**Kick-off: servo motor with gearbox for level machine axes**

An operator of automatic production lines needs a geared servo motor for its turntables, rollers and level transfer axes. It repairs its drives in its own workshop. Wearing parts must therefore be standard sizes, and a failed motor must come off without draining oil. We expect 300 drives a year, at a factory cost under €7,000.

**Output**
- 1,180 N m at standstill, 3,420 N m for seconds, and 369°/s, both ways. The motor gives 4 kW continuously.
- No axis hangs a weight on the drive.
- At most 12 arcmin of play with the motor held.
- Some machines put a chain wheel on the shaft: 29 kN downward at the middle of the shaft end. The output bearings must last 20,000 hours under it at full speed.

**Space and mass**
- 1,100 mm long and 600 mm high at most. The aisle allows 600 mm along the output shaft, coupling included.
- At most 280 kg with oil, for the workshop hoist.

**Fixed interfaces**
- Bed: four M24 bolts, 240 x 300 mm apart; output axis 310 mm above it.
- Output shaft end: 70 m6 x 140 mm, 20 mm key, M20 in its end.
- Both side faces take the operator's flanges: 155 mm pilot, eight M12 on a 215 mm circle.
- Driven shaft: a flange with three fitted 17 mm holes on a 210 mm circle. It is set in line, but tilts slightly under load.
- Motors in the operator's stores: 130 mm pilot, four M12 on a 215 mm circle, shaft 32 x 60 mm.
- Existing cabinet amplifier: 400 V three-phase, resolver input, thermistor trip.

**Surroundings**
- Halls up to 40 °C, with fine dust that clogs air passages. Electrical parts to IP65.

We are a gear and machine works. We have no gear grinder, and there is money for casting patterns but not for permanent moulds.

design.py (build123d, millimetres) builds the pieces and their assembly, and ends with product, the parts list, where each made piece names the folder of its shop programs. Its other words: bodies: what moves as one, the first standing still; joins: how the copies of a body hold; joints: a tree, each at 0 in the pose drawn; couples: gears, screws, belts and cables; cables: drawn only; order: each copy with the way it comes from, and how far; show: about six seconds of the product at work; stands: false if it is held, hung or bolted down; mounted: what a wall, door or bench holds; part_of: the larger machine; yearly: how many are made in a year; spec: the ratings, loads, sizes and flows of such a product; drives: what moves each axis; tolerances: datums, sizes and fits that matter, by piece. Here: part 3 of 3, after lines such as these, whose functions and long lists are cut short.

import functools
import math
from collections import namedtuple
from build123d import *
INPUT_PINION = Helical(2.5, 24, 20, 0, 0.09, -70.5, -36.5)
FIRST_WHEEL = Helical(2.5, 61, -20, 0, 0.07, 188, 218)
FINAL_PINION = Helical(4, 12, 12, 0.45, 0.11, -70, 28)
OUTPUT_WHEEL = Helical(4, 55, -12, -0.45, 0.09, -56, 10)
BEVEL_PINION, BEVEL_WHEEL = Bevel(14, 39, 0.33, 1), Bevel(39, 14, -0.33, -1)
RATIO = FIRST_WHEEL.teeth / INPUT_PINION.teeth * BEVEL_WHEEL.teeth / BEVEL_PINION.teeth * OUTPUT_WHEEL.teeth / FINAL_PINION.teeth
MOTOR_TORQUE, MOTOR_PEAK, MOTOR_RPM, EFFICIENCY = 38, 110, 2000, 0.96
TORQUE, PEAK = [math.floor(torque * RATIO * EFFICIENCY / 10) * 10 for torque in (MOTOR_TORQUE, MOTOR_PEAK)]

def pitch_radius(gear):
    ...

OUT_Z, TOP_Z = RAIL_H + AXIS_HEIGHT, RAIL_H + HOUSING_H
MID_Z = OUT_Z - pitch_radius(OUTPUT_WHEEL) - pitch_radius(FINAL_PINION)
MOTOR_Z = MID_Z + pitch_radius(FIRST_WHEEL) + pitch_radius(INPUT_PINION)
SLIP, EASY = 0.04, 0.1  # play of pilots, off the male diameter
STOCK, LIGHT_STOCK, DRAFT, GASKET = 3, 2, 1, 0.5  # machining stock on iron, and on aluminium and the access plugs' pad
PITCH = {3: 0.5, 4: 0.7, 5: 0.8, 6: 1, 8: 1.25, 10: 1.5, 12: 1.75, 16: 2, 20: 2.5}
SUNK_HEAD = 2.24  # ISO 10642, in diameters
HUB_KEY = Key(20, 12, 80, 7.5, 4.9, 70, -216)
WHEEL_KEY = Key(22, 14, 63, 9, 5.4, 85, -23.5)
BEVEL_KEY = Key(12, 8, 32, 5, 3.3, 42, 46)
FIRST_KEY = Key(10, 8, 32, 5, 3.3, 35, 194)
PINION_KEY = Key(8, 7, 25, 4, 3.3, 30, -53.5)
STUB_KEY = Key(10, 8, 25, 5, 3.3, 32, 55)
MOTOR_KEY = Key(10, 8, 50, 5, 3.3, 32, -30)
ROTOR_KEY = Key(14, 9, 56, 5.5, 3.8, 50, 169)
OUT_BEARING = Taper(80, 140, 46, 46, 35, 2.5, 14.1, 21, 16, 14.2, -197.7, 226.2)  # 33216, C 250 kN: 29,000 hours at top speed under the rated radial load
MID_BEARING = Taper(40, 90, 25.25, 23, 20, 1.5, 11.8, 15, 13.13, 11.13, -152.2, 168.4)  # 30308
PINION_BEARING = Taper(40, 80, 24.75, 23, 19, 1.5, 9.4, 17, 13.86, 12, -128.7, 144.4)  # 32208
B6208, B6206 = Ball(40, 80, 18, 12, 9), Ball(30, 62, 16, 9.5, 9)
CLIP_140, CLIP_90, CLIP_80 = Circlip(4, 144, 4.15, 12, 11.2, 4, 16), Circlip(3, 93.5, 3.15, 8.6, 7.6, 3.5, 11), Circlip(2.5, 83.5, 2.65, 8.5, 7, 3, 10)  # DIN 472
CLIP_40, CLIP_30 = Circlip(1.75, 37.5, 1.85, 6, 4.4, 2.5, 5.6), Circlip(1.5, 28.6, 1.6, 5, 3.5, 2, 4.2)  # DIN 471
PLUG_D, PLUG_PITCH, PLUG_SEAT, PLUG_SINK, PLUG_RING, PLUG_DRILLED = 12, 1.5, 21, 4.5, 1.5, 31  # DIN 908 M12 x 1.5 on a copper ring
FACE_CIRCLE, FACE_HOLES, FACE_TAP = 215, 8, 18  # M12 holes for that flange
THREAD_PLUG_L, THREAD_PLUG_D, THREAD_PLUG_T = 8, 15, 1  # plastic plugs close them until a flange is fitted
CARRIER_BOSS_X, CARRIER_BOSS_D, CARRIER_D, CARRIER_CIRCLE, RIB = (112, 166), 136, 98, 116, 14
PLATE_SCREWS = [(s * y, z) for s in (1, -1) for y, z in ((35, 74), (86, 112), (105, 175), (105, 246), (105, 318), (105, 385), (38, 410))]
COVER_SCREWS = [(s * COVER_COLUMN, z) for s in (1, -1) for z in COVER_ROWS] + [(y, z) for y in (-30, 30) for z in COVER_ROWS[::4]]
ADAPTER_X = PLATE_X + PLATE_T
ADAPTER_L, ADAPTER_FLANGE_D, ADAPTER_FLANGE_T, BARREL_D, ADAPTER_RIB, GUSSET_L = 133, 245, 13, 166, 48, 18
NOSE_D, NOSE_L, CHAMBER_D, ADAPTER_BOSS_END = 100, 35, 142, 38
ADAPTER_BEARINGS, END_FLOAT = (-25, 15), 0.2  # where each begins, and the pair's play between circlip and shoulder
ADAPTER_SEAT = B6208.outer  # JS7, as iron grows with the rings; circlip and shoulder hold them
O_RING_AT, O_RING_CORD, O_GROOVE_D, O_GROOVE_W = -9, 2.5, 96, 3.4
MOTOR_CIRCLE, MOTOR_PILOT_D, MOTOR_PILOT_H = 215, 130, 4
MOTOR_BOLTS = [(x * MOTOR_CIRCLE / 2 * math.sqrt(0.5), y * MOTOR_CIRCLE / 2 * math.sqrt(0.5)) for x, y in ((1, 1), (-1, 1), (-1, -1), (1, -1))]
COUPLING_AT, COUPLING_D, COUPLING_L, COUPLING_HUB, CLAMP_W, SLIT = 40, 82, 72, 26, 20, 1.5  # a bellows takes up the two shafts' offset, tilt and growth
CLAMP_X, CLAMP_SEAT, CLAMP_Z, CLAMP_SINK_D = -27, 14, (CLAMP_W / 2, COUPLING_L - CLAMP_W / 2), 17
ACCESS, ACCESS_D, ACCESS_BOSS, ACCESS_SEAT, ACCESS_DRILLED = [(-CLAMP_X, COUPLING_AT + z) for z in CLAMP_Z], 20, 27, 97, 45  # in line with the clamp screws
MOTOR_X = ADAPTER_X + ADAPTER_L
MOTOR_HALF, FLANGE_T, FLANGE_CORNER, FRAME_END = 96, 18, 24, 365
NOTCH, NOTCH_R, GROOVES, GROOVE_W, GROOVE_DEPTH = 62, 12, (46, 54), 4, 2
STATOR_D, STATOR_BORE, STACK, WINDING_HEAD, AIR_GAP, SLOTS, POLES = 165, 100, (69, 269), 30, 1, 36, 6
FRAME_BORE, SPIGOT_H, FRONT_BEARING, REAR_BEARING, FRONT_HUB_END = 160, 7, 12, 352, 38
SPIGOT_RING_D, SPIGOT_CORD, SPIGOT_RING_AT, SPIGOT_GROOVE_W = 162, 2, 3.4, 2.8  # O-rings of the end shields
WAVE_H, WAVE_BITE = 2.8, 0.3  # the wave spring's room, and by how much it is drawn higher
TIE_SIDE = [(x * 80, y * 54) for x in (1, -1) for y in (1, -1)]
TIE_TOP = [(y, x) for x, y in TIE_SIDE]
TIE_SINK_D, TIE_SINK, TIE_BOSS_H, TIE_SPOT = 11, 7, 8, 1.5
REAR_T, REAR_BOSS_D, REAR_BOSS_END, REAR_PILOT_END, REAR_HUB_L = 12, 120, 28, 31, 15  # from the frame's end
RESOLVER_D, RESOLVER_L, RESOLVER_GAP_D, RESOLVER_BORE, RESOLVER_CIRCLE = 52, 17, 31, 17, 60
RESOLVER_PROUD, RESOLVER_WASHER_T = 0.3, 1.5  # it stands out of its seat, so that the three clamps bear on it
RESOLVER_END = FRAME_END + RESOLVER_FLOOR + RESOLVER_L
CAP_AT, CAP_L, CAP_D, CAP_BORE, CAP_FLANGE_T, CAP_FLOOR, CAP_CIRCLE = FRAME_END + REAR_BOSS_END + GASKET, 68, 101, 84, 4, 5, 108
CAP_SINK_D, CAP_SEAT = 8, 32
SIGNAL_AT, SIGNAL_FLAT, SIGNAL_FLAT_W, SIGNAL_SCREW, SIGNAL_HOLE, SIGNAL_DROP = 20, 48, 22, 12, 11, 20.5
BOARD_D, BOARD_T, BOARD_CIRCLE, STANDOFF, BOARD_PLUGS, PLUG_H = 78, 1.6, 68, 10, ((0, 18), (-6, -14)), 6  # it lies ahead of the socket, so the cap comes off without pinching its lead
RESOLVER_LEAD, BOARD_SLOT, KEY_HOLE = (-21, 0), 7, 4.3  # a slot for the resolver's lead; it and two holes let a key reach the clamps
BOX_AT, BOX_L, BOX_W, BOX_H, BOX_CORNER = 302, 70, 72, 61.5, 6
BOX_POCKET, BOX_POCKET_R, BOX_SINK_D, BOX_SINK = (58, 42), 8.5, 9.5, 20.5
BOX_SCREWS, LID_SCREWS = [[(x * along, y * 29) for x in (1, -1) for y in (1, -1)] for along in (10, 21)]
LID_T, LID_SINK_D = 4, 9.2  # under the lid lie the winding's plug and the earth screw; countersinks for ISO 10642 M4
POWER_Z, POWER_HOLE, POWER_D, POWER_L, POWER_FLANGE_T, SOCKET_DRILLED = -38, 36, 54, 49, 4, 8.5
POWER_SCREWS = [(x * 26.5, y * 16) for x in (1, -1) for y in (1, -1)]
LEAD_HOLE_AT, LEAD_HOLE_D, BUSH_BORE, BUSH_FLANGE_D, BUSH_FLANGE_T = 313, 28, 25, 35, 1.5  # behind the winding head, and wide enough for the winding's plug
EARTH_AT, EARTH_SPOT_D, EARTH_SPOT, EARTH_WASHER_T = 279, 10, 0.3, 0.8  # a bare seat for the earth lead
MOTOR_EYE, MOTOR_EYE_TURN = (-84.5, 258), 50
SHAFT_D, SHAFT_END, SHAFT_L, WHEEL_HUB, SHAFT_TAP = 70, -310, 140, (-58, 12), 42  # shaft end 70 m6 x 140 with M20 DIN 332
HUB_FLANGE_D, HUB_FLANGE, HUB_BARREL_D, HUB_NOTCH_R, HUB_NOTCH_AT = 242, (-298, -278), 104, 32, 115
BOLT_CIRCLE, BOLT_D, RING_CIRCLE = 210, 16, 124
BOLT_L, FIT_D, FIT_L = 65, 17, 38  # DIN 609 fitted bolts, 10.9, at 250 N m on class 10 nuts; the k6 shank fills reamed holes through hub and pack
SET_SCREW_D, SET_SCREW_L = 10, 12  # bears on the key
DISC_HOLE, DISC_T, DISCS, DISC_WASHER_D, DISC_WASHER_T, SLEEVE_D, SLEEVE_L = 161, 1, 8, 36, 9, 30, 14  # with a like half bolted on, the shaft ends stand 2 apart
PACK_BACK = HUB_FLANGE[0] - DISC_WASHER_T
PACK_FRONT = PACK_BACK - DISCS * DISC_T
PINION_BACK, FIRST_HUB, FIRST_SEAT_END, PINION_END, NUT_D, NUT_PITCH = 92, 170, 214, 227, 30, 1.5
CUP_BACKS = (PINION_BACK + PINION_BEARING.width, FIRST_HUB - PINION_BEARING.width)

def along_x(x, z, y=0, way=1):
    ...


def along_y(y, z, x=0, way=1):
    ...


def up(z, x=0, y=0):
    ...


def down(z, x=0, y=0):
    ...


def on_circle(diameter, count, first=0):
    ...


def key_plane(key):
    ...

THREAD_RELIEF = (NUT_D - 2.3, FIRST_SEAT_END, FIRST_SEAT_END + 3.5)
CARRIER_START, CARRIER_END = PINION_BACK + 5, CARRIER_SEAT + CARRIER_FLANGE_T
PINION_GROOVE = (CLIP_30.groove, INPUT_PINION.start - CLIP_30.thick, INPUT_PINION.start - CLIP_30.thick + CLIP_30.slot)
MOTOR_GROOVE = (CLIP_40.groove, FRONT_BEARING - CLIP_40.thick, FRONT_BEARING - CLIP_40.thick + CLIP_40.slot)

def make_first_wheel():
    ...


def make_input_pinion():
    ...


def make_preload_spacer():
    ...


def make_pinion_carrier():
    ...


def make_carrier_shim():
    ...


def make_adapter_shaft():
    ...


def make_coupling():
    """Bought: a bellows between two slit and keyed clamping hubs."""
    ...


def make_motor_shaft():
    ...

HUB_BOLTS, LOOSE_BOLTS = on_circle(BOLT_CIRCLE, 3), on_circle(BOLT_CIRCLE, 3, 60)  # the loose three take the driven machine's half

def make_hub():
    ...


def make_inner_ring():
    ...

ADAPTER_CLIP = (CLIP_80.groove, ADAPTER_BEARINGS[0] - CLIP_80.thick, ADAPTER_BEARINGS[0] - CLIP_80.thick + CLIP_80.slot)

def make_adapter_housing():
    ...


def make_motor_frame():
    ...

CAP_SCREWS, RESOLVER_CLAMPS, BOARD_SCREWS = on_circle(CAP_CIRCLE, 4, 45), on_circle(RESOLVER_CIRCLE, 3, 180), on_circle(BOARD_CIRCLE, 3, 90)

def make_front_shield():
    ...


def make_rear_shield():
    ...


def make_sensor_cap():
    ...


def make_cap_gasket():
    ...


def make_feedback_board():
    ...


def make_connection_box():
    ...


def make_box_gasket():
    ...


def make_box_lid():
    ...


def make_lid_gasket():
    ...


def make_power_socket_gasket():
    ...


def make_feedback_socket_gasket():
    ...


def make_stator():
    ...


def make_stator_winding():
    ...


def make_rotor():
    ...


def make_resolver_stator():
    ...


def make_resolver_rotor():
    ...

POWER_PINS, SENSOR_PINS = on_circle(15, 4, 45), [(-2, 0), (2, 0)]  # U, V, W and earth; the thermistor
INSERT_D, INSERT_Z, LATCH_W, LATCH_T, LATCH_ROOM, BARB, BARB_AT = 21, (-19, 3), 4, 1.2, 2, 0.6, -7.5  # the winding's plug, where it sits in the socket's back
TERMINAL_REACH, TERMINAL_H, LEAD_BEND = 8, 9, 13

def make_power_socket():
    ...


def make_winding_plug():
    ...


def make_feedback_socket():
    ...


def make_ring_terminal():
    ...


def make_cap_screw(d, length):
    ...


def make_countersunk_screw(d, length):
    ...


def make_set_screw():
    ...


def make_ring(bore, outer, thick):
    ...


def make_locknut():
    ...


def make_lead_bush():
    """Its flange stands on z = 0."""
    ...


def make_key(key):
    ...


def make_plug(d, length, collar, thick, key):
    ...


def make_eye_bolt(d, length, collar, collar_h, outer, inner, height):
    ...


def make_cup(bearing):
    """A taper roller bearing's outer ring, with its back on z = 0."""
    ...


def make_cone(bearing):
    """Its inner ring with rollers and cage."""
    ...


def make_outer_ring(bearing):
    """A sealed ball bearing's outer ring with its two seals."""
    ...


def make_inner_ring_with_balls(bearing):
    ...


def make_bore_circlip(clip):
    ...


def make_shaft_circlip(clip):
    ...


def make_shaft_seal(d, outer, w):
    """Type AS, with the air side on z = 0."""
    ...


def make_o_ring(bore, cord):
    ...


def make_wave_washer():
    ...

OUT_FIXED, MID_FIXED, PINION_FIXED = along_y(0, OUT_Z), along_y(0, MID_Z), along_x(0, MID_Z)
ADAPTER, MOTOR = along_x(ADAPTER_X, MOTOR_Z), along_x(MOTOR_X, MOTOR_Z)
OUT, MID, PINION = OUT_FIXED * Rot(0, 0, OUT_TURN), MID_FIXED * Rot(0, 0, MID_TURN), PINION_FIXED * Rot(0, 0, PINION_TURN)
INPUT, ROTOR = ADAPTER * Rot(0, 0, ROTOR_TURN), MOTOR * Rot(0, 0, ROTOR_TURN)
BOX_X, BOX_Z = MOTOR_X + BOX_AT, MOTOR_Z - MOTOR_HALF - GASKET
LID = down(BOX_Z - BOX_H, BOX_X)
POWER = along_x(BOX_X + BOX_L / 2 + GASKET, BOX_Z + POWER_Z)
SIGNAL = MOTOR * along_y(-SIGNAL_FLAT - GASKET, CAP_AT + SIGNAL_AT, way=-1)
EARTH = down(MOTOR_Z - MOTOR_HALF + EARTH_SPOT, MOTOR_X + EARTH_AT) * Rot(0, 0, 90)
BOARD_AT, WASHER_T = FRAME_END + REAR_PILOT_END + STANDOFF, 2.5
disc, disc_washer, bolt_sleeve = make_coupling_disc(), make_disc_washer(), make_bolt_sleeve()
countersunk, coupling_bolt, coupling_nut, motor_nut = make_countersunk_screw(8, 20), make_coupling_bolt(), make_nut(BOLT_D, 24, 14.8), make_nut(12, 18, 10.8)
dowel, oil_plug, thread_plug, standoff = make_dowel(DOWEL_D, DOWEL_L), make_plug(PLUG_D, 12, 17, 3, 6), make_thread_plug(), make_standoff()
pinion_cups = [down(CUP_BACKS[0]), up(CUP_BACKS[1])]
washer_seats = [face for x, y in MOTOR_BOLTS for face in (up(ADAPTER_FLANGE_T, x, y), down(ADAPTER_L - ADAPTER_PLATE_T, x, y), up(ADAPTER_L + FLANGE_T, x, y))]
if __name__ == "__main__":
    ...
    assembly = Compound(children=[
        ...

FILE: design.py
        *[PINION * at * make_cone(PINION_BEARING) for at in pinion_cups],  # Pinion bearing cone
        *[PINION_FIXED * at * make_cup(PINION_BEARING) for at in pinion_cups],  # Pinion bearing cup
        PINION * make_preload_spacer(),  # Preload spacer-1
        PINION_FIXED * make_pinion_carrier(),  # Pinion carrier-1
        PINION_FIXED * up(CARRIER_BOSS_X[1]) * make_carrier_shim(),  # Carrier shim-1
        *[PINION_FIXED * up(CARRIER_END, x, y) * make_cap_screw(8, 25) for x, y in on_circle(CARRIER_CIRCLE, 6)],  # Carrier screw
        PINION * make_first_wheel(),  # First wheel-1
        PINION * key_plane(FIRST_KEY).location * make_key(FIRST_KEY),  # First wheel key-1
        PINION * up(FIRST_WHEEL.end) * make_locknut(),  # Locknut-1
        ADAPTER * make_adapter_housing(),  # Adapter housing-1
        ADAPTER * up(O_RING_AT) * make_o_ring(O_GROOVE_D, O_RING_CORD),  # Adapter O-ring-1
        *[ADAPTER * seat * make_ring(13, 24, WASHER_T) for seat in washer_seats[::3] + washer_seats[1::3] + washer_seats[2::3]],  # Flange washer
        *[ADAPTER * seat * up(WASHER_T) * make_cap_screw(12, 35) for seat in washer_seats[::3]],  # Adapter screw
        *[ADAPTER * seat * up(WASHER_T) * motor_nut for seat in washer_seats[1::3]],  # Motor nut
        *[ADAPTER * seat * up(WASHER_T) * make_cap_screw(12, 55) for seat in washer_seats[2::3]],  # Motor screw
        *[ADAPTER * along_x(ACCESS_SEAT, z, y) * make_plug(ACCESS_D, 14, 25, 4, 10) for y, z in ACCESS],  # Access plug
        INPUT * make_adapter_shaft(),  # Adapter shaft-1
        *[INPUT * up(z) * make_inner_ring_with_balls(B6208) for z in ADAPTER_BEARINGS],  # Adapter bearing inner ring
        *[ADAPTER * up(z) * make_outer_ring(B6208) for z in ADAPTER_BEARINGS],  # Adapter bearing outer ring
        ADAPTER * up(ADAPTER_CLIP[1]) * make_bore_circlip(CLIP_80),  # Adapter circlip-1
        ADAPTER * down(7 - NOSE_L) * make_shaft_seal(B6208.bore, ADAPTER_SEAT, 7),  # Adapter seal-1
        INPUT * make_input_pinion(),  # Input pinion-1
        INPUT * key_plane(PINION_KEY).location * make_key(PINION_KEY),  # Pinion key-1
        INPUT * up(PINION_GROOVE[1]) * make_shaft_circlip(CLIP_30),  # Pinion circlip-1
        INPUT * up(COUPLING_AT) * make_coupling(),  # Coupling-1
        INPUT * key_plane(STUB_KEY).location * make_key(STUB_KEY),  # Coupling key-1
        *[INPUT * along_y(CLAMP_SEAT, COUPLING_AT + z, CLAMP_X) * make_cap_screw(10, 35) for z in CLAMP_Z],  # Clamp screw
        MOTOR * make_motor_frame(),  # Motor frame-1
        MOTOR * make_front_shield(),  # Front shield-1
        MOTOR * up(FRAME_END) * make_rear_shield(),  # Rear shield-1
        *[MOTOR * down(TIE_SINK, x, y) * make_cap_screw(6, 25) for x, y in TIE_SIDE + TIE_TOP],  # Shield screw
        *[MOTOR * up(FRAME_END + REAR_T - TIE_SPOT, x, y) * make_cap_screw(6, 25) for x, y in TIE_TOP],  # Shield screw
        *[MOTOR * up(FRAME_END + REAR_T + TIE_BOSS_H, x, y) * make_cap_screw(6, 35) for x, y in TIE_SIDE],  # Long shield screw
        MOTOR * up(STACK[0]) * make_stator(),  # Stator-1
        MOTOR * up(STACK[0]) * make_stator_winding(),  # Stator winding-1
        *[MOTOR * up(z) * make_o_ring(SPIGOT_RING_D, SPIGOT_CORD) for z in (FLANGE_T + SPIGOT_RING_AT, FRAME_END - SPIGOT_RING_AT)],  # Shield O-ring
        ROTOR * up(STACK[0]) * make_rotor(),  # Rotor-1
        ROTOR * make_motor_shaft(),  # Motor shaft-1
        ROTOR * key_plane(ROTOR_KEY).location * make_key(ROTOR_KEY),  # Rotor key-1
        ROTOR * key_plane(MOTOR_KEY).location * make_key(MOTOR_KEY),  # Motor key-1
        ROTOR * up(FRONT_BEARING) * make_inner_ring_with_balls(B6208),  # Front bearing inner ring-1
        MOTOR * up(FRONT_BEARING) * make_outer_ring(B6208),  # Front bearing outer ring-1
        MOTOR * up(FRONT_BEARING + B6208.width) * make_bore_circlip(CLIP_80),  # Motor circlip-1
        ROTOR * up(MOTOR_GROOVE[1]) * make_shaft_circlip(CLIP_40),  # Motor shaft circlip-1
        MOTOR * down(8) * make_shaft_seal(B6208.bore, 62, 7),  # Motor seal-1
        ROTOR * up(REAR_BEARING) * make_inner_ring_with_balls(B6206),  # Rear bearing inner ring-1
        MOTOR * up(REAR_BEARING) * make_outer_ring(B6206),  # Rear bearing outer ring-1
        MOTOR * up(REAR_BEARING + B6206.width - WAVE_BITE / 2) * make_wave_washer(),  # Wave spring-1
        MOTOR * up(RESOLVER_END - RESOLVER_L) * make_resolver_stator(),  # Resolver stator-1
        ROTOR * up(RESOLVER_END - RESOLVER_L) * make_resolver_rotor(),  # Resolver rotor-1
        ROTOR * up(RESOLVER_END) * make_ring(6.4, 25, RESOLVER_WASHER_T),  # Resolver washer-1
        ROTOR * up(RESOLVER_END + RESOLVER_WASHER_T) * make_cap_screw(6, 12),  # Resolver screw-1
        *[MOTOR * up(RESOLVER_END, x, y) * make_ring(4.3, 12, 1) for x, y in RESOLVER_CLAMPS],  # Resolver clamp
        *[MOTOR * up(RESOLVER_END + 1, x, y) * make_cap_screw(4, 8) for x, y in RESOLVER_CLAMPS],  # Resolver clamp screw
        *[MOTOR * up(BOARD_AT - STANDOFF, x, y) * standoff for x, y in BOARD_SCREWS],  # Standoff
        MOTOR * up(BOARD_AT) * make_feedback_board(),  # Feedback board-1
        *[MOTOR * up(BOARD_AT + BOARD_T, x, y) * make_cap_screw(3, 6) for x, y in BOARD_SCREWS],  # Board screw
        MOTOR * up(CAP_AT - GASKET) * make_cap_gasket(),  # Cap gasket-1
        MOTOR * up(CAP_AT) * make_sensor_cap(),  # Sensor cap-1
        *[MOTOR * up(CAP_AT + CAP_SEAT, x, y) * make_cap_screw(4, 40) for x, y in CAP_SCREWS],  # Cap screw
        SIGNAL * up(-GASKET) * make_feedback_socket_gasket(),  # Feedback socket gasket-1
        SIGNAL * make_feedback_socket(),  # Feedback socket-1
        *[SIGNAL * up(3, x) * make_cap_screw(3, 8) for x in (SIGNAL_SCREW, -SIGNAL_SCREW)],  # Feedback socket screw
        up(BOX_Z, BOX_X) * make_box_gasket(),  # Box gasket-1
        up(BOX_Z, BOX_X) * make_connection_box(),  # Connection box-1
        *[down(BOX_Z - BOX_H + BOX_SINK, BOX_X + x, y) * make_cap_screw(5, 50) for x, y in BOX_SCREWS],  # Box screw
        LID * make_lid_gasket(),  # Lid gasket-1
        LID * up(GASKET) * make_box_lid(),  # Box lid-1
        *[LID * up(GASKET + LID_T - (LID_SINK_D - SUNK_HEAD * 4) / 2, x, y) * make_countersunk_screw(4, 12) for x, y in LID_SCREWS],  # Lid screw
        POWER * up(-GASKET) * make_power_socket_gasket(),  # Power socket gasket-1
        POWER * make_power_socket(),  # Power socket-1
        *[POWER * up(POWER_FLANGE_T, x, y) * make_cap_screw(4, 10) for x, y in POWER_SCREWS],  # Power socket screw
        POWER * make_winding_plug(),  # Winding plug-1
        MOTOR * along_y(-MOTOR_HALF, LEAD_HOLE_AT, way=-1) * make_lead_bush(),  # Lead bush-1
        EARTH * make_ring(4.3, 8, EARTH_WASHER_T),  # Earth washer-1
        EARTH * up(EARTH_WASHER_T) * make_ring_terminal(),  # Earth terminal-1
        EARTH * up(EARTH_WASHER_T + 0.8) * make_cap_screw(4, 8),  # Earth screw-1
        MOTOR * along_y(-NOTCH, MOTOR_EYE[1], MOTOR_EYE[0], -1) * Rot(0, 0, 90 - MOTOR_EYE_TURN) * make_eye_bolt(8, 13, 20, 6, 36, 20, 36),  # Motor eye-1
        OUT * make_hub(),  # Hub-1
        OUT * key_plane(HUB_KEY).location * make_key(HUB_KEY),  # Hub key-1
        OUT * key_plane(HUB_KEY).location * up(HUB_KEY.height + SET_SCREW_L) * make_set_screw(),  # Hub set screw-1
        OUT * make_inner_ring(),  # Inner ring-1
        *[OUT * up(HUB_FLANGE[1], x, y) * make_cap_screw(10, 25) for x, y in on_circle(RING_CIRCLE, 6)],  # Ring screw
        *[OUT * down(PACK_BACK - k * DISC_T) * disc for k in range(DISCS)],  # Coupling disc
        *[OUT * down(z, x, y) * disc_washer for z in (HUB_FLANGE[0], PACK_FRONT) for x, y in HUB_BOLTS + LOOSE_BOLTS],  # Disc washer
        *[OUT * down(PACK_FRONT - DISC_WASHER_T, x, y) * bolt_sleeve for x, y in LOOSE_BOLTS],  # Bolt sleeve
        *[OUT * up(HUB_FLANGE[1], x, y) * coupling_bolt for x, y in HUB_BOLTS],  # Coupling bolt
        *[OUT * down(PACK_FRONT - DISC_WASHER_T - SLEEVE_L, x, y) * coupling_bolt for x, y in LOOSE_BOLTS],  # Coupling bolt
        *[OUT * down(PACK_FRONT - DISC_WASHER_T, x, y) * coupling_nut for x, y in HUB_BOLTS],  # Coupling nut
        *[OUT * up(HUB_FLANGE[0], x, y) * coupling_nut for x, y in LOOSE_BOLTS],  # Coupling nut
    ])


# ================================================================ product
GREY, BLACK = "#a9b1bc paint", "#15161a paint"
BROWN = "#6b4e3a steel"
IRON, GEAR_STEEL, SHAFT_STEEL, C45, S235, CAST_ALLOY = "cast iron", "case-hardening steel 16MnCr5", "alloy steel 42CrMo4", "steel C45", "mild steel S235", "aluminium A356"
MOTOR_KIT = "frameless servo motor kit 165 x 200, 6 poles, 400 V, 38 N m, 4 kW, 13.1 A, with a PTC thermistor as thermal protector"
RESOLVER = "frameless resolver size 21, 52 x 17 x 17, 7 V 10 kHz"
X, Y, Z, BACK_X, BACK_Y, BELOW = [1, 0, 0], [0, 1, 0], [0, 0, 1], [-1, 0, 0], [0, -1, 0], [0, 0, -1]


def made(name, material, finish, **more):
    return {name: {"folder": name.lower().replace(" ", "_"), "material": material, "finish": finish, **more}}

def bought(name, what, material, finish, grams, **more):
    return {name: {"bought": what, "material": material, "finish": finish, "grams": grams, **more}}


def standard(name, size, finish="blackened steel"):
    return {name: {"bought": size, "finish": finish}}


def thread(male, d, pitch, start, end):
    return {"male": male, "d": d, "pitch": pitch, "from": [0, 0, start], "to": [0, 0, end]}


def key_piece(name, key):
    return bought(name, f"parallel key DIN6885 A {key.width} x {key.height} x {key.length}, steel C45", C45, "bright steel", round(key.width * key.height * (key.length - key.width / 4) * 0.0078))


def taper_pieces(name, number, bearing, cone, cup):
    what = f"taper roller bearing {number}, {bearing.bore} x {bearing.outer} x {bearing.width}"
    return bought(name + " cone", what, "bearing steel 100Cr6", "ground steel", cone) | bought(name + " cup", what, "bearing steel 100Cr6", "ground steel", cup)


def ball_pieces(name, number, bearing, inner, outer, kind="2RS"):
    what = f"sealed ball bearing {number}-{kind}, {bearing.bore} x {bearing.outer} x {bearing.width}"
    return bought(name + " inner ring", what, "bearing steel 100Cr6", "ground steel", inner) | bought(name + " outer ring", what, "bearing steel 100Cr6", "ground steel", outer)


def circlip_piece(name, what, clip, grams):
    return bought(name, f"{what} x {clip.thick}, groove {clip.groove} x {clip.slot}", "spring steel", "blackened spring steel", grams)


def copies(name, first, last=None):
    return [f"{name}-{k}" for k in (range(first, last + 1) if last else range(1, first + 1))]


def ones(*names):
    return [name + "-1" for name in names]


def put(what, way=None, travel=60, **more):
    return {"put": [what] if isinstance(what, str) else what, **({"from": way, "travel": travel} if way else {}), **more}


def group(name, *steps):
    return {"group": name, "steps": list(steps)}


def keyed(key, shaft):
    """A key, or the screw that bears on it, comes in from the side."""
    return put(key + "-1", [round(v, 4) for v in Plane(shaft).x_dir], 30)


def bearing_rings(name, k=1):
    return [f"{name} inner ring-{k}", f"{name} outer ring-{k}"]


def from_both_sides(*names):
    return [put(f"{name}-{k}", way, travel) for name in names for k, way, travel in ((1, BACK_Y, 260), (2, Y, 80))]


def round_the_corner(name, first, lift):
    """Four fasteners between the adapter's flanges come in from the corners, then move along the axis."""
    return [put(f"{name}-{first + k}", path=[[lift, 0, 0], [0, 0.6 * y, 0.6 * z]]) for k, (y, z) in enumerate(MOTOR_BOLTS)]


def lead(d, finish, *points):
    """A wire in the motor, through (place, direction) in the motor's coordinates."""
    return {"d": d, "finish": finish, "through": [["housing", [MOTOR_X + z, x, MOTOR_Z + y], [c, a, b]] for (x, y, z), (a, b, c) in points]}


def to_plug(pin, start, bend, run):
    """Aft out of the winding head's end face at the height start, so that it lies inside the bore while the stator goes in; down through the bush, forward at the height run, and round to the plug.
    The loop lets the plug be drawn out to the lid."""
    (x, y, z), aft = plug_pin(pin)
    head, below, ahead, loop = STACK[1] + WINDING_HEAD, (0, -1, 0), (0, 0, -1), (run - y) / 2
    return (((x, start, head), aft), ((x, start - bend, head + bend), below), ((x, run + bend, head + bend), below), ((x, run, head), ahead),
            ((x, run - loop, head - loop), below), ((x, y, head), aft), ((x, y, z), aft))


def plug_pin(pin):
    return (pin[0], BOX_Z + POWER_Z - MOTOR_Z + pin[1], BOX_AT + BOX_L / 2 + GASKET + INSERT_Z[0]), (0, 0, 1)


def onto_board(start, plug, rise):
    """Aft from a place over the board, and in a half circle down onto a plug."""
    top, span = BOARD_AT + BOARD_T + PLUG_H, math.dist(start, plug)
    (x, y), (u, v) = start, [(b - a) / span for a, b in zip(start, plug)]
    turn = [(math.sin(math.radians(a)), math.cos(math.radians(a))) for a in range(0, 181, 45)]
    bow = [((x + u * span / 2 * (1 - c), y + v * span / 2 * (1 - c), top + rise + span / 2 * s), (u * s, v * s, c)) for s, c in turn]
    return *bow, ((*plug, top), (0, 0, -1))


product = {
    "name": "Servo motor with helical bevel gearbox",
    "yearly": 300,
    # The motor has no holding brake and the gears run back freely: it is for level axes, which carry no weight on their torque, and not for lifts
    "part_of": "level turntable, roller or horizontal transfer axis of a production machine",
    "stands": False,  # it is bolted down by four M24; loose, the motor's weight tips it at about 23 degrees
    "mounted": ones("Foot rail", "Wide rail"),
    # 9 litres of ISO VG 220 oil, filled at the breather up to the upper side plug, aren't drawn
    # Shims are picked and the preload spacer is ground to suit at assembly; each is drawn at its middle size
    "pieces": {
        **made("Housing", IRON, GREY),
        **made("Foot rail", S235, GREY),
        **made("Wide rail", S235, GREY),
        **made("End cover", S235, GREY),
        **made("Cover gasket", "card", "#4f6b52 card"),
        **made("Input plate", IRON, GREY),
        **made("Plate gasket", "card", "#4f6b52 card"),
        **made("Output shaft", SHAFT_STEEL, "bright steel", threads=[thread(False, 20, PITCH[20], SHAFT_END, SHAFT_END + SHAFT_TAP)]),
        **made("Output wheel", GEAR_STEEL, "steel"),
        **made("Output spacer", C45, "steel"),
        **made("Intermediate shaft", GEAR_STEEL, "steel"),
        **made("Bevel wheel", GEAR_STEEL, "steel"),
        **made("Intermediate spacer", C45, "steel"),
        **made("Bevel pinion shaft", GEAR_STEEL, "steel", threads=[thread(True, NUT_D, NUT_PITCH, THREAD_RELIEF[2], PINION_END)]),
        **made("Preload spacer", C45, "steel"),
        **made("Pinion carrier", C45, "steel"),
        **made("Carrier shim", "steel DC01", "steel"),
        **made("First wheel", GEAR_STEEL, "steel"),
        **made("Adapter housing", IRON, GREY),
        **made("Adapter shaft", SHAFT_STEEL, "bright steel"),
        **made("Input pinion", GEAR_STEEL, "steel"),
        **made("Motor frame", "aluminium 6063-T6", BLACK),
        **made("Front shield", CAST_ALLOY, BLACK),
        **made("Rear shield", CAST_ALLOY, BLACK),
        **made("Motor shaft", SHAFT_STEEL, "bright steel"),
        **made("Feedback board", "FR4", "green"),
        **made("Cap gasket", "card", "#202020 card"),
        **made("Sensor cap", "aluminium 6061-T6", BLACK),
        **made("Box gasket", "card", "#202020 card"),
        **made("Power socket gasket", "card", "#202020 card"),
        **made("Feedback socket gasket", "card", "#202020 card"),
        **made("Connection box", "aluminium 6061-T6", BLACK),
        **made("Lid gasket", "card", "#202020 card"),
        **made("Box lid", "aluminium 6061-T6", BLACK),
        **made("Hub", C45, BROWN),
        **made("Inner ring", C45, BROWN),
        **made("Coupling disc", "stainless spring steel 301", BROWN),
        **made("Disc washer", C45, "blackened steel"),
        **made("Bolt sleeve", C45, "blackened steel"),
        **standard("Rail screw", "ISO4762 M20x50"),
        **standard("Cover screw", "ISO10642 M8x20", GREY),
        **standard("Dowel", "ISO2338 8x24", "ground steel"),
        **standard("Plate screw", "ISO4762 M10x35", GREY),
        **standard("Carrier screw", "ISO4762 M8x25"),
        **standard("Flange washer", "ISO7089 M12", "zinc steel"),
        **standard("Adapter screw", "ISO4762 M12x35", GREY),
        **standard("Motor screw", "ISO4762 M12x55"),
        **standard("Motor nut", "ISO4032 M12", "zinc steel"),
        **standard("Clamp screw", "ISO4762 M10x35"),
        **standard("Shield screw", "ISO4762 M6x25"),
        **standard("Long shield screw", "ISO4762 M6x35"),
        **standard("Resolver screw", "ISO4762 M6x12"),
        **standard("Resolver clamp screw", "ISO4762 M4x8"),
        **standard("Board screw", "ISO4762 M3x6", "zinc steel"),
        **standard("Cap screw", "ISO4762 M4x40"),
        **standard("Feedback socket screw", "ISO4762 M3x8"),
        **standard("Box screw", "ISO4762 M5x50"),
        **standard("Lid screw", "ISO10642 M4x12"),
        **standard("Power socket screw", "ISO4762 M4x10"),
        **standard("Earth screw", "ISO4762 M4x8", "zinc steel"),
        **standard("Hub set screw", "ISO4026 M10x12"),
        **standard("Ring screw", "ISO4762 M10x25"),
        **standard("Coupling nut", "ISO4032 M16"),
        **standard("Adapter O-ring", "ORING 96x2.5", "black rubber"),
        **standard("Shield O-ring", "ORING 162x2", "black rubber"),
        **bought("Coupling bolt", "hexagon fitted bolt DIN 609 M16x65, shank 17 k6, class 10.9", "bolt steel, class 10.9", "blackened steel", 145, threads=[thread(True, BOLT_D, PITCH[BOLT_D], -FIT_L, -BOLT_L)]),
        **bought("Coupling", "metal bellows coupling 170 N m, 82 x 72, keyed clamping hubs 32 / 32, takes 0.2 offset, 1 degree and 1 along", "aluminium hubs, stainless steel bellows", "aluminium", 750,
                 threads=[{"male": False, "d": 10, "pitch": PITCH[10], "from": [CLAMP_X, -SLIT / 2, z], "to": [CLAMP_X, -26, z]} for z in CLAMP_Z]),
        **bought("Thread plug", "slotted screw plug M12 for tapped holes, PA6", "PA6", GREY, 1.1, threads=[thread(True, 12, PITCH[12], 0, -THREAD_PLUG_L)]),
        **bought("Sealing ring", "flat sealing ring DIN 7603 12 x 16 x 1.5, copper, for M12", "copper, annealed", "copper", 1.1),
        **bought("Oil plug", "screw plug DIN908 M12x1.5, steel, hexagon socket 6", S235, "zinc steel", 13, threads=[thread(True, PLUG_D, PLUG_PITCH, 0, -12)]),
        **bought("Drain plug", "screw plug DIN910 M12x1.5, steel, hexagon head 13", S235, "#2f7fd0 paint", 22, threads=[thread(True, PLUG_D, PLUG_PITCH, 0, -12)]),
        **bought("Access plug", "screw plug DIN908 M20x1.5, steel, hexagon socket 10", S235, "zinc steel", 45, threads=[thread(True, ACCESS_D, PLUG_PITCH, 0, -14)]),
        **bought("Breather", "gearbox breather plug M12x1.5, brass", "brass", "brass", 20, threads=[thread(True, PLUG_D, PLUG_PITCH, 0, -10)]),
        **bought("Lifting eye", "eye bolt DIN580 M16, 700 kg, steel C15E", "forged steel C15E", GREY, 273, threads=[thread(True, 16, PITCH[16], 0, -27)]),
        **bought("Motor eye", "eye bolt DIN580 M8, 140 kg, steel C15E", "forged steel C15E", "zinc steel", 52, threads=[thread(True, 8, PITCH[8], 0, -13)]),
        **bought("Locknut", "bearing locknut DIN 981 KM6, M30x1.5, with thread lock", C45, "steel", 43, threads=[thread(False, NUT_D, NUT_PITCH, 0, 7)]),
        **bought("Standoff", "male-female hexagon standoff M3 x 10 + 6, 5.5 across flats, brass", "brass", "brass", 2.2, threads=[thread(True, 3, PITCH[3], -0.75, -6), thread(False, 3, PITCH[3], STANDOFF, STANDOFF - 6)]),
        **key_piece("Output wheel key", WHEEL_KEY),
        **key_piece("Bevel wheel key", BEVEL_KEY),
        **key_piece("First wheel key", FIRST_KEY),
        **key_piece("Pinion key", PINION_KEY),
        **key_piece("Coupling key", STUB_KEY),
        **key_piece("Rotor key", ROTOR_KEY),
        **key_piece("Motor key", MOTOR_KEY),
        **key_piece("Hub key", HUB_KEY),
        **taper_pieces("Output bearing", 33216, OUT_BEARING, 2040, 860),
        **taper_pieces("Intermediate bearing", 30308, MID_BEARING, 482, 238),
        **taper_pieces("Pinion bearing", 32208, PINION_BEARING, 355, 175),
        **ball_pieces("Adapter bearing", 6208, B6208, 190, 180, "2RS C3"),
        **ball_pieces("Front bearing", 6208, B6208, 190, 180),
        **ball_pieces("Rear bearing", 6206, B6206, 100, 100),
        **bought("Output shim", "shim ring 120 x 140 x 1, steel, DIN 988", "steel strip, cold rolled", "steel", 32),
        **bought("Intermediate shim", "shim ring 70 x 90 x 1, steel, DIN 988", "steel strip, cold rolled", "steel", 20),
        **circlip_piece("Output circlip", "bore circlip DIN 472 140", CLIP_140, 115),
        **circlip_piece("Intermediate circlip", "bore circlip DIN 472 90", CLIP_90, 37),
        **circlip_piece("Adapter circlip", "bore circlip DIN 472 80", CLIP_80, 24),
        **circlip_piece("Motor circlip", "bore circlip DIN 472 80", CLIP_80, 24),
        **circlip_piece("Motor shaft circlip", "shaft circlip DIN 471 40", CLIP_40, 6),
        **circlip_piece("Pinion circlip", "shaft circlip DIN 471 30", CLIP_30, 3.2),
        **bought("Output seal", "rotary shaft seal 80 x 140 x 13, type AS, NBR", "rubber NBR", "black rubber", 190),
        **bought("Adapter seal", "rotary shaft seal 40 x 80 x 7, type AS, FKM", "rubber FKM", "#5a3a2a rubber", 52),
        **bought("Motor seal", "rotary shaft seal 40 x 62 x 7, type AS, FKM", "rubber FKM", "#5a3a2a rubber", 27),
        **bought("Output bore cap", "end cap VK 140 x 13, NBR-covered steel", "rubber NBR", GREY, 200),
        **bought("Intermediate bore cap", "end cap VK 90 x 10, NBR-covered steel", "rubber NBR", GREY, 75),
        **bought("Wave spring", "wave spring washer for bearing 6206, 61.6 x 52.3 x 0.7, 4.5 high when free, 120 N at 2.8", "spring steel", "bright steel", 4.6, flexible=True),
        **bought("Stator", MOTOR_KIT, "laminated silicon steel", "steel", 14500),
        **bought("Stator winding", MOTOR_KIT, "copper, potted", "copper", 7000),
        **bought("Rotor", MOTOR_KIT, "laminated steel with neodymium magnets", "nickel", 7000),
        **bought("Resolver stator", RESOLVER, "silicon steel and copper", "steel", 150),
        **bought("Resolver rotor", RESOLVER, "silicon steel and copper", "copper", 60),
        **bought("Resolver washer", "large or penny washer M6, 25 x 1.5, zinc steel", "mild steel", "zinc steel", 5.4),
        **bought("Resolver clamp", "large or penny washer ISO7093 M4, 12 x 1, zinc steel", "mild steel", "zinc steel", 0.8),
        **bought("Power socket", "M40 motor power socket, flange type, 3 + PE + 2 contacts, 630 V 75 A, IP67", "zinc die casting", "#1c1c1e paint", 260),
        **bought("Winding plug", "keyed and latched crimp plug, 3 + PE + 2 contacts, 630 V 40 A", "PA6-GF30 V0", "white plastic", 16),
        **bought("Feedback socket", "angled feedback socket, flange type, 10 contacts, 60 V 3 A, IP67", "zinc die casting", "#1c1c1e paint", 45),
        **bought("Lead bush", "flanged plain bush 25 x 28 x 16.5, flange 35, plastic", "filled pa6 with solid lubricant", "dark grey plastic", 3.8),  # keeps the leads off the hole's edge
        **bought("Earth washer", "serrated lock washer DIN 6798 A 4.3, 8 across, zinc steel", "spring steel", "zinc steel", 0.15),  # drawn plain and pressed flat
        **bought("Earth terminal", "bare ring terminal 2.5 mm2, M4, bent 90 degrees", "copper, tinned", "tin", 1.2),
    },
    # Rollers, balls and cages go round with their inner rings
    "bodies": {
        "housing": ["Housing-1"],
        "output shaft": [*ones("Output shaft", "Output wheel", "Output wheel key", "Output spacer", "Hub", "Hub key", "Hub set screw", "Inner ring"), *copies("Output bearing cone", 2), *copies("Ring screw", 6),
                         *copies("Coupling disc", DISCS), *copies("Disc washer", 12), *copies("Bolt sleeve", 3), *copies("Coupling bolt", 6), *copies("Coupling nut", 6)],
        "intermediate shaft": [*ones("Intermediate shaft", "Bevel wheel", "Bevel wheel key", "Intermediate spacer"), *copies("Intermediate bearing cone", 2)],
        "bevel pinion shaft": [*ones("Bevel pinion shaft", "Preload spacer", "First wheel", "First wheel key", "Locknut"), *copies("Pinion bearing cone", 2)],
        "motor shaft": [*ones("Motor shaft", "Rotor", "Rotor key", "Motor key", "Motor shaft circlip", "Front bearing inner ring", "Rear bearing inner ring", "Resolver rotor", "Resolver washer", "Resolver screw"),
                        *ones("Adapter shaft", "Input pinion", "Pinion key", "Pinion circlip", "Coupling", "Coupling key"), *copies("Adapter bearing inner ring", 2), *copies("Clamp screw", 2)],
    },
    # Seals, bore caps, dowels and the lead bush have their oversize as sold, but are drawn at the size of their bores
    # Screws and nuts that turn with a shaft are set with threadlocker, which isn't listed
    "joins": [
        *[[copy, seat + "-1", "press"] for name, count, seat in (
            ("Dowel", 2, "Housing"), ("Output bearing cup", 2, "Housing"), ("Intermediate bearing cup", 2, "Housing"), ("Output seal", 1, "Housing"), ("Output bore cap", 1, "Housing"), ("Intermediate bore cap", 2, "Housing"),
            ("Output wheel", 1, "Output shaft"), ("Output bearing cone", 2, "Output shaft"), ("Hub", 1, "Output shaft"), ("Inner ring", 1, "Output shaft"),
            ("Bevel wheel", 1, "Intermediate shaft"), ("Intermediate bearing cone", 2, "Intermediate shaft"),
            ("Pinion bearing cup", 2, "Pinion carrier"), ("Pinion bearing cone", 2, "Bevel pinion shaft"), ("First wheel", 1, "Bevel pinion shaft"),
            ("Adapter bearing inner ring", 2, "Adapter shaft"), ("Input pinion", 1, "Adapter shaft"), ("Adapter seal", 1, "Adapter housing"),
            ("Stator", 1, "Motor frame"), ("Lead bush", 1, "Motor frame"),
            ("Rotor", 1, "Motor shaft"), ("Front bearing inner ring", 1, "Motor shaft"), ("Rear bearing inner ring", 1, "Motor shaft"), ("Motor seal", 1, "Front shield"),
        ) for copy in copies(name, count)],
        *[[copy, seat + "-1", "snap"] for name, count, seat in (
            ("Output circlip", 2, "Housing"), ("Intermediate circlip", 2, "Housing"), ("Adapter circlip", 1, "Adapter housing"), ("Motor circlip", 1, "Front shield"),
            ("Pinion circlip", 1, "Adapter shaft"), ("Motor shaft circlip", 1, "Motor shaft"), ("Winding plug", 1, "Power socket"),
        ) for copy in copies(name, count)],
        ["Coupling-1", "Adapter shaft-1", "clamp"],
        ["Coupling-1", "Motor shaft-1", "clamp"],
    ],
    "joints": [
        {"name": "output", "type": "hinge", "on": "housing", "moves": "output shaft", "at": [0, 0, OUT_Z], "axis": Y},
        {"name": "intermediate", "type": "hinge", "on": "housing", "moves": "intermediate shaft", "at": [0, 0, MID_Z], "axis": Y},
        {"name": "bevel pinion", "type": "hinge", "on": "housing", "moves": "bevel pinion shaft", "at": [sum(CUP_BACKS) / 2, 0, MID_Z], "axis": X},
        {"name": "rotor", "type": "hinge", "on": "housing", "moves": "motor shaft", "at": [MOTOR_X, 0, MOTOR_Z], "axis": X},
    ],
    "couples": [
        {"follows": "intermediate", "drive": "output", "ratio": -OUTPUT_WHEEL.teeth / FINAL_PINION.teeth, "between": ones("Intermediate shaft", "Output wheel")},
        {"follows": "bevel pinion", "drive": "intermediate", "ratio": -BEVEL_WHEEL.teeth / BEVEL_PINION.teeth, "between": ones("Bevel pinion shaft", "Bevel wheel")},
        {"follows": "rotor", "drive": "bevel pinion", "ratio": -FIRST_WHEEL.teeth / INPUT_PINION.teeth, "between": ones("Input pinion", "First wheel")},
    ],
    # 38 N m at a standstill, 110 N m for seconds and 2,000 rpm at most at the motor, through 32.45 : 1 at 96%; 4 kW bounds the two together
    "drives": [{"joint": "output", "by": ones("Stator", "Rotor"), "rated": TORQUE, "peak": PEAK, "speed": math.floor(6 * MOTOR_RPM / RATIO), "brake": False}],
    # Rails, all from the servo drive in the machine's cabinet, which holds the fuses, trips on the thermistor, and whose emergency stop ramps down and takes the torque off in two channels:
    #   3 x 400 V, 13.1 A (40 A for seconds): power socket U, V, W -> keyed plug -> three 2.5 mm2 leads -> stator winding; PE, 2.5 mm2 -> its own screw on the frame
    #   5 V, 2 mA thermistor input: power socket 1, 2 -> the same plug -> twin lead -> thermistor in the winding head
    #   7 V 10 kHz, 60 mA, and the sine and cosine inputs: feedback socket -> 10-core lead -> board J1 -> board J2 -> 6-core lead -> resolver
    #   8 V, 20 mA and the data pair: feedback socket -> the same lead -> board J1 -> 5 V regulator -> memory with the motor's data
    "cables": [
        lead(3.5, "black plastic", *to_plug(POWER_PINS[2], -67, 12, -105)),
        lead(3.5, "brown plastic", *to_plug(POWER_PINS[3], -67, 12, -105)),
        lead(3.5, "grey plastic", *to_plug(POWER_PINS[0], -60, 17, -107)),
        lead(1.5, "white plastic", *to_plug(SENSOR_PINS[0], -64, 14, -107)),
        lead(1.5, "red plastic", *to_plug(SENSOR_PINS[1], -64, 14, -107)),
        lead(3.5, "#8fb51e plastic", ((-TERMINAL_REACH, EARTH_SPOT - MOTOR_HALF - EARTH_WASHER_T - TERMINAL_H, EARTH_AT), (0, -1, 0)), ((-10, -116, EARTH_AT), (0, -1, 0)), ((-10, -116 - LEAD_BEND, EARTH_AT + LEAD_BEND), (0, 0, 1)), plug_pin(POWER_PINS[1])),
        lead(3, "white plastic", ((*RESOLVER_LEAD, RESOLVER_END), (0, 0, 1)), *onto_board(RESOLVER_LEAD, BOARD_PLUGS[1], 4)),
        lead(3.5, "grey plastic", ((0, 6 - SIGNAL_FLAT - GASKET, CAP_AT + SIGNAL_AT), (0, 1, 0)), *onto_board((0, -24), BOARD_PLUGS[0], 17)),  # a loop long enough to lay the cap aside
    ],
    "order": [
        put("Housing-1"),
        put(ones("Foot rail", "Wide rail"), BELOW),
        put(copies("Rail screw", 4), BELOW, 80),
        group("carrier", put("Pinion carrier-1"), put("Pinion bearing cup-1", BACK_X), put("Pinion bearing cup-2", X)),
        group("bevel pinion", put("Bevel pinion shaft-1"), put("Pinion bearing cone-1", X, 150), put("Preload spacer-1", X, 130), put("@carrier", X, 150), put("Pinion bearing cone-2", X, 100), keyed("First wheel key", PINION),
              put("First wheel-1", X, 70), put("Locknut-1", X, 20)),
        put("Carrier shim-1", X, 80),
        put("@bevel pinion", X, 180),
        put(copies("Carrier screw", 6), X, 90),
        put("Bevel wheel-1", path=[[-4.5, 7, 0], [-15, 0, 0], [0, 0, 70], [-230, 0, 0]]),
        group("intermediate", put("Intermediate shaft-1"), keyed("Bevel wheel key", MID)),
        put("@intermediate", BACK_Y, 230),
        put("Intermediate spacer-1", Y, 70),
        *from_both_sides("Intermediate bearing cone", "Intermediate bearing cup", "Intermediate shim", "Intermediate circlip", "Intermediate bore cap"),
        put("Output wheel-1", path=[[0, 0, 11], [-45, 0, -2], [-35, 0, -20], [-190, 0, 0]]),
        group("output", put("Output shaft-1"), keyed("Output wheel key", OUT)),
        put("@output", BACK_Y, 240),
        put("Output spacer-1", Y, 120),
        *from_both_sides("Output bearing cone", "Output bearing cup", "Output shim", "Output circlip"),
        put("Output seal-1", BACK_Y, 220),
        put("Output bore cap-1", Y, 30),
        put("Cover gasket-1", BACK_X),
        put("End cover-1", BACK_X),
        put(copies("Cover screw", len(COVER_SCREWS)), BACK_X),
        put(copies("Dowel", 2), X),
        put("Plate gasket-1", X),
        put("Input plate-1", X),
        put(copies("Plate screw", len(PLATE_SCREWS)), X),
        put(copies("Sealing ring", 2), BACK_Y, 20),
        put(copies("Oil plug", 2), BACK_Y, 30),
        put(copies("Sealing ring", 3, 5), Y, 20),
        put(copies("Oil plug", 3, 5), Y, 30),
        put(copies("Thread plug", FACE_HOLES), BACK_Y, 20),
        put(copies("Thread plug", FACE_HOLES + 1, 2 * FACE_HOLES), Y, 20),
        put("Sealing ring-6", Z, 20),
        put(["Breather-1", "Lifting eye-1"], Z, 40),
        put("Sealing ring-7", X, 20),
        put("Drain plug-1", X, 30),
        group("adapter shaft", put("Adapter shaft-1"), put(bearing_rings("Adapter bearing"), BACK_X, 90), put(bearing_rings("Adapter bearing", 2), X, 70), keyed("Coupling key", INPUT)),
        group("adapter", put("Adapter housing-1"), put("@adapter shaft", BACK_X, 120), put("Adapter circlip-1", BACK_X, 70), put("Adapter seal-1", BACK_X), keyed("Pinion key", INPUT), put("Input pinion-1", BACK_X),
              put("Pinion circlip-1", BACK_X, 20), put("Coupling-1", X, 110), put(copies("Clamp screw", 2), Y, 140), put("Adapter O-ring-1", BACK_X, 80)),
        put("@adapter", X, 90, lead=round(2 * math.pi * pitch_radius(INPUT_PINION) / math.tan(math.radians(INPUT_PINION.helix)), 1), at=[ADAPTER_X, 0, MOTOR_Z]),
        *round_the_corner("Flange washer", 1, 30),
        *round_the_corner("Adapter screw", 1, 45),
        group("front shield", put("Front shield-1"), put(bearing_rings("Front bearing"), X), put("Motor circlip-1", X, 30), put("Shield O-ring-1", X, 30)),
        group("rear shield", put("Rear shield-1"), put("Shield O-ring-2", BACK_X, 30)),
        group("rotor", put("Motor shaft-1"), keyed("Rotor key", ROTOR), put("Rotor-1", BACK_X, 350), put("@front shield", BACK_X, 120),
              put("Motor shaft circlip-1", BACK_X, 90), put("Motor seal-1", BACK_X, 80), put(bearing_rings("Rear bearing"), X), keyed("Motor key", ROTOR)),
        group("sensor cap", put("Sensor cap-1"), put("Feedback socket gasket-1", BELOW, 20), put("Feedback socket-1", BELOW, 20), put(copies("Feedback socket screw", 2), BELOW, 40)),
        group("motor", put("Motor frame-1"), put(ones("Stator", "Stator winding"), BACK_X, 300), put("Lead bush-1", BELOW, 30),
              put("@rotor", BACK_X, 400), put(copies("Shield screw", 8), BACK_X, 40), put("Wave spring-1", X, 40), put("@rear shield", X),
              put(copies("Shield screw", 9, 12) + copies("Long shield screw", 4), X), put(ones("Resolver stator", "Resolver rotor"), X, 30), put("Resolver washer-1", X, 20), put("Resolver screw-1", X, 20),
              put(copies("Resolver clamp", 3), X, 20), put(copies("Resolver clamp screw", 3), X, 20), put(copies("Standoff", 3), X, 20), put("Feedback board-1", X, 20), put(copies("Board screw", 3), X, 20),
              put("Cap gasket-1", X), put("@sensor cap", X), put(copies("Cap screw", 4), X, 90), put("Earth washer-1", BELOW, 20), put("Earth terminal-1", BELOW, 20), put("Earth screw-1", BELOW, 20),
              put("Box gasket-1", BELOW, 20), put("Connection box-1", BELOW, 20), put(copies("Box screw", 4), BELOW, 90),
              put("Power socket gasket-1", X, 20), put("Power socket-1", X, 30), put(copies("Power socket screw", 4), X), put("Winding plug-1", path=[[-16, 0, 0], [0, 0, -50]]),
              put("Lid gasket-1", BELOW, 20), put("Box lid-1", BELOW, 20), put(copies("Lid screw", 4), BELOW, 30), put("Motor eye-1", BELOW, 60)),
        put("@motor", X, 80),
        *round_the_corner("Flange washer", 9, 5),
        *round_the_corner("Motor screw", 1, 60),
        *round_the_corner("Flange washer", 5, -22),
        *round_the_corner("Motor nut", 1, -22),
        put(copies("Access plug", 2), Y, 30),
        keyed("Hub key", OUT),
        group("coupling half", put("Hub-1"), put("Inner ring-1", BACK_Y), put(copies("Ring screw", 6), Y, 130), put(copies("Coupling bolt", 3), Y, 130), put(copies("Disc washer", 3), BACK_Y),
              *[put(disc, BACK_Y) for disc in copies("Coupling disc", DISCS)], put(copies("Disc washer", 7, 12), BACK_Y), put(copies("Coupling nut", 3), BACK_Y, 40), put(copies("Bolt sleeve", 3), BACK_Y, 30),
              put(copies("Coupling bolt", 4, 6), BACK_Y, 80), put(copies("Disc washer", 4, 6), Y, 130), put(copies("Coupling nut", 4, 6), Y, 130)),
        put("@coupling half", BACK_Y, 160),
        keyed("Hub set screw", OUT),
    ],
    "show": [
        {"move": {"output": 90}, "seconds": 1},
        {"move": {"output": 180}, "seconds": 1},
        {"move": {"output": 540}, "seconds": 2.5},
        {"move": {"output": 360}, "seconds": 1.5},
    ],
    "tolerances": {  # the motor's pilot and the adapter's bearing seat keep the two shafts in line for the bellows
        "Front shield": {"features": [{"at": [(MOTOR_PILOT_D - SLIP) / 2, 0, -MOTOR_PILOT_H / 2], "size": "js6"}]},
        "Adapter housing": {"datums": [[BARREL_D / 2, 0, 0], [ADAPTER_SEAT / 2, 0, ADAPTER_BEARINGS[1]]],
                            "features": [{"at": [ADAPTER_SEAT / 2, 0, ADAPTER_BEARINGS[1]], "size": "JS7"}, {"at": [MOTOR_PILOT_D / 2, 0, ADAPTER_L - MOTOR_PILOT_H], "size": "H7", "position": 0.04}]},
    },
    "spec": {
        "grams": 259000,  # an estimate: gearbox with rails 175 kg, adapter 20, motor 50, coupling half 14
        "volts": 400, "watts": 4000, "ip": 65,
        "loads": [{"joint": "output", "newton_metres": TORQUE}, {"on": "Hub-1", "newtons": 29000, "way": BELOW, "at": [0, SHAFT_END + SHAFT_L / 2, OUT_Z]}],
        "mates": [["Output shaft-1", "M20"], ["Coupling disc-1", f"PCD {BOLT_CIRCLE}"], ["Housing-1", f"PCD {FACE_CIRCLE}"], ["Adapter housing-1", f"PCD {MOTOR_CIRCLE}"]],
    },
}
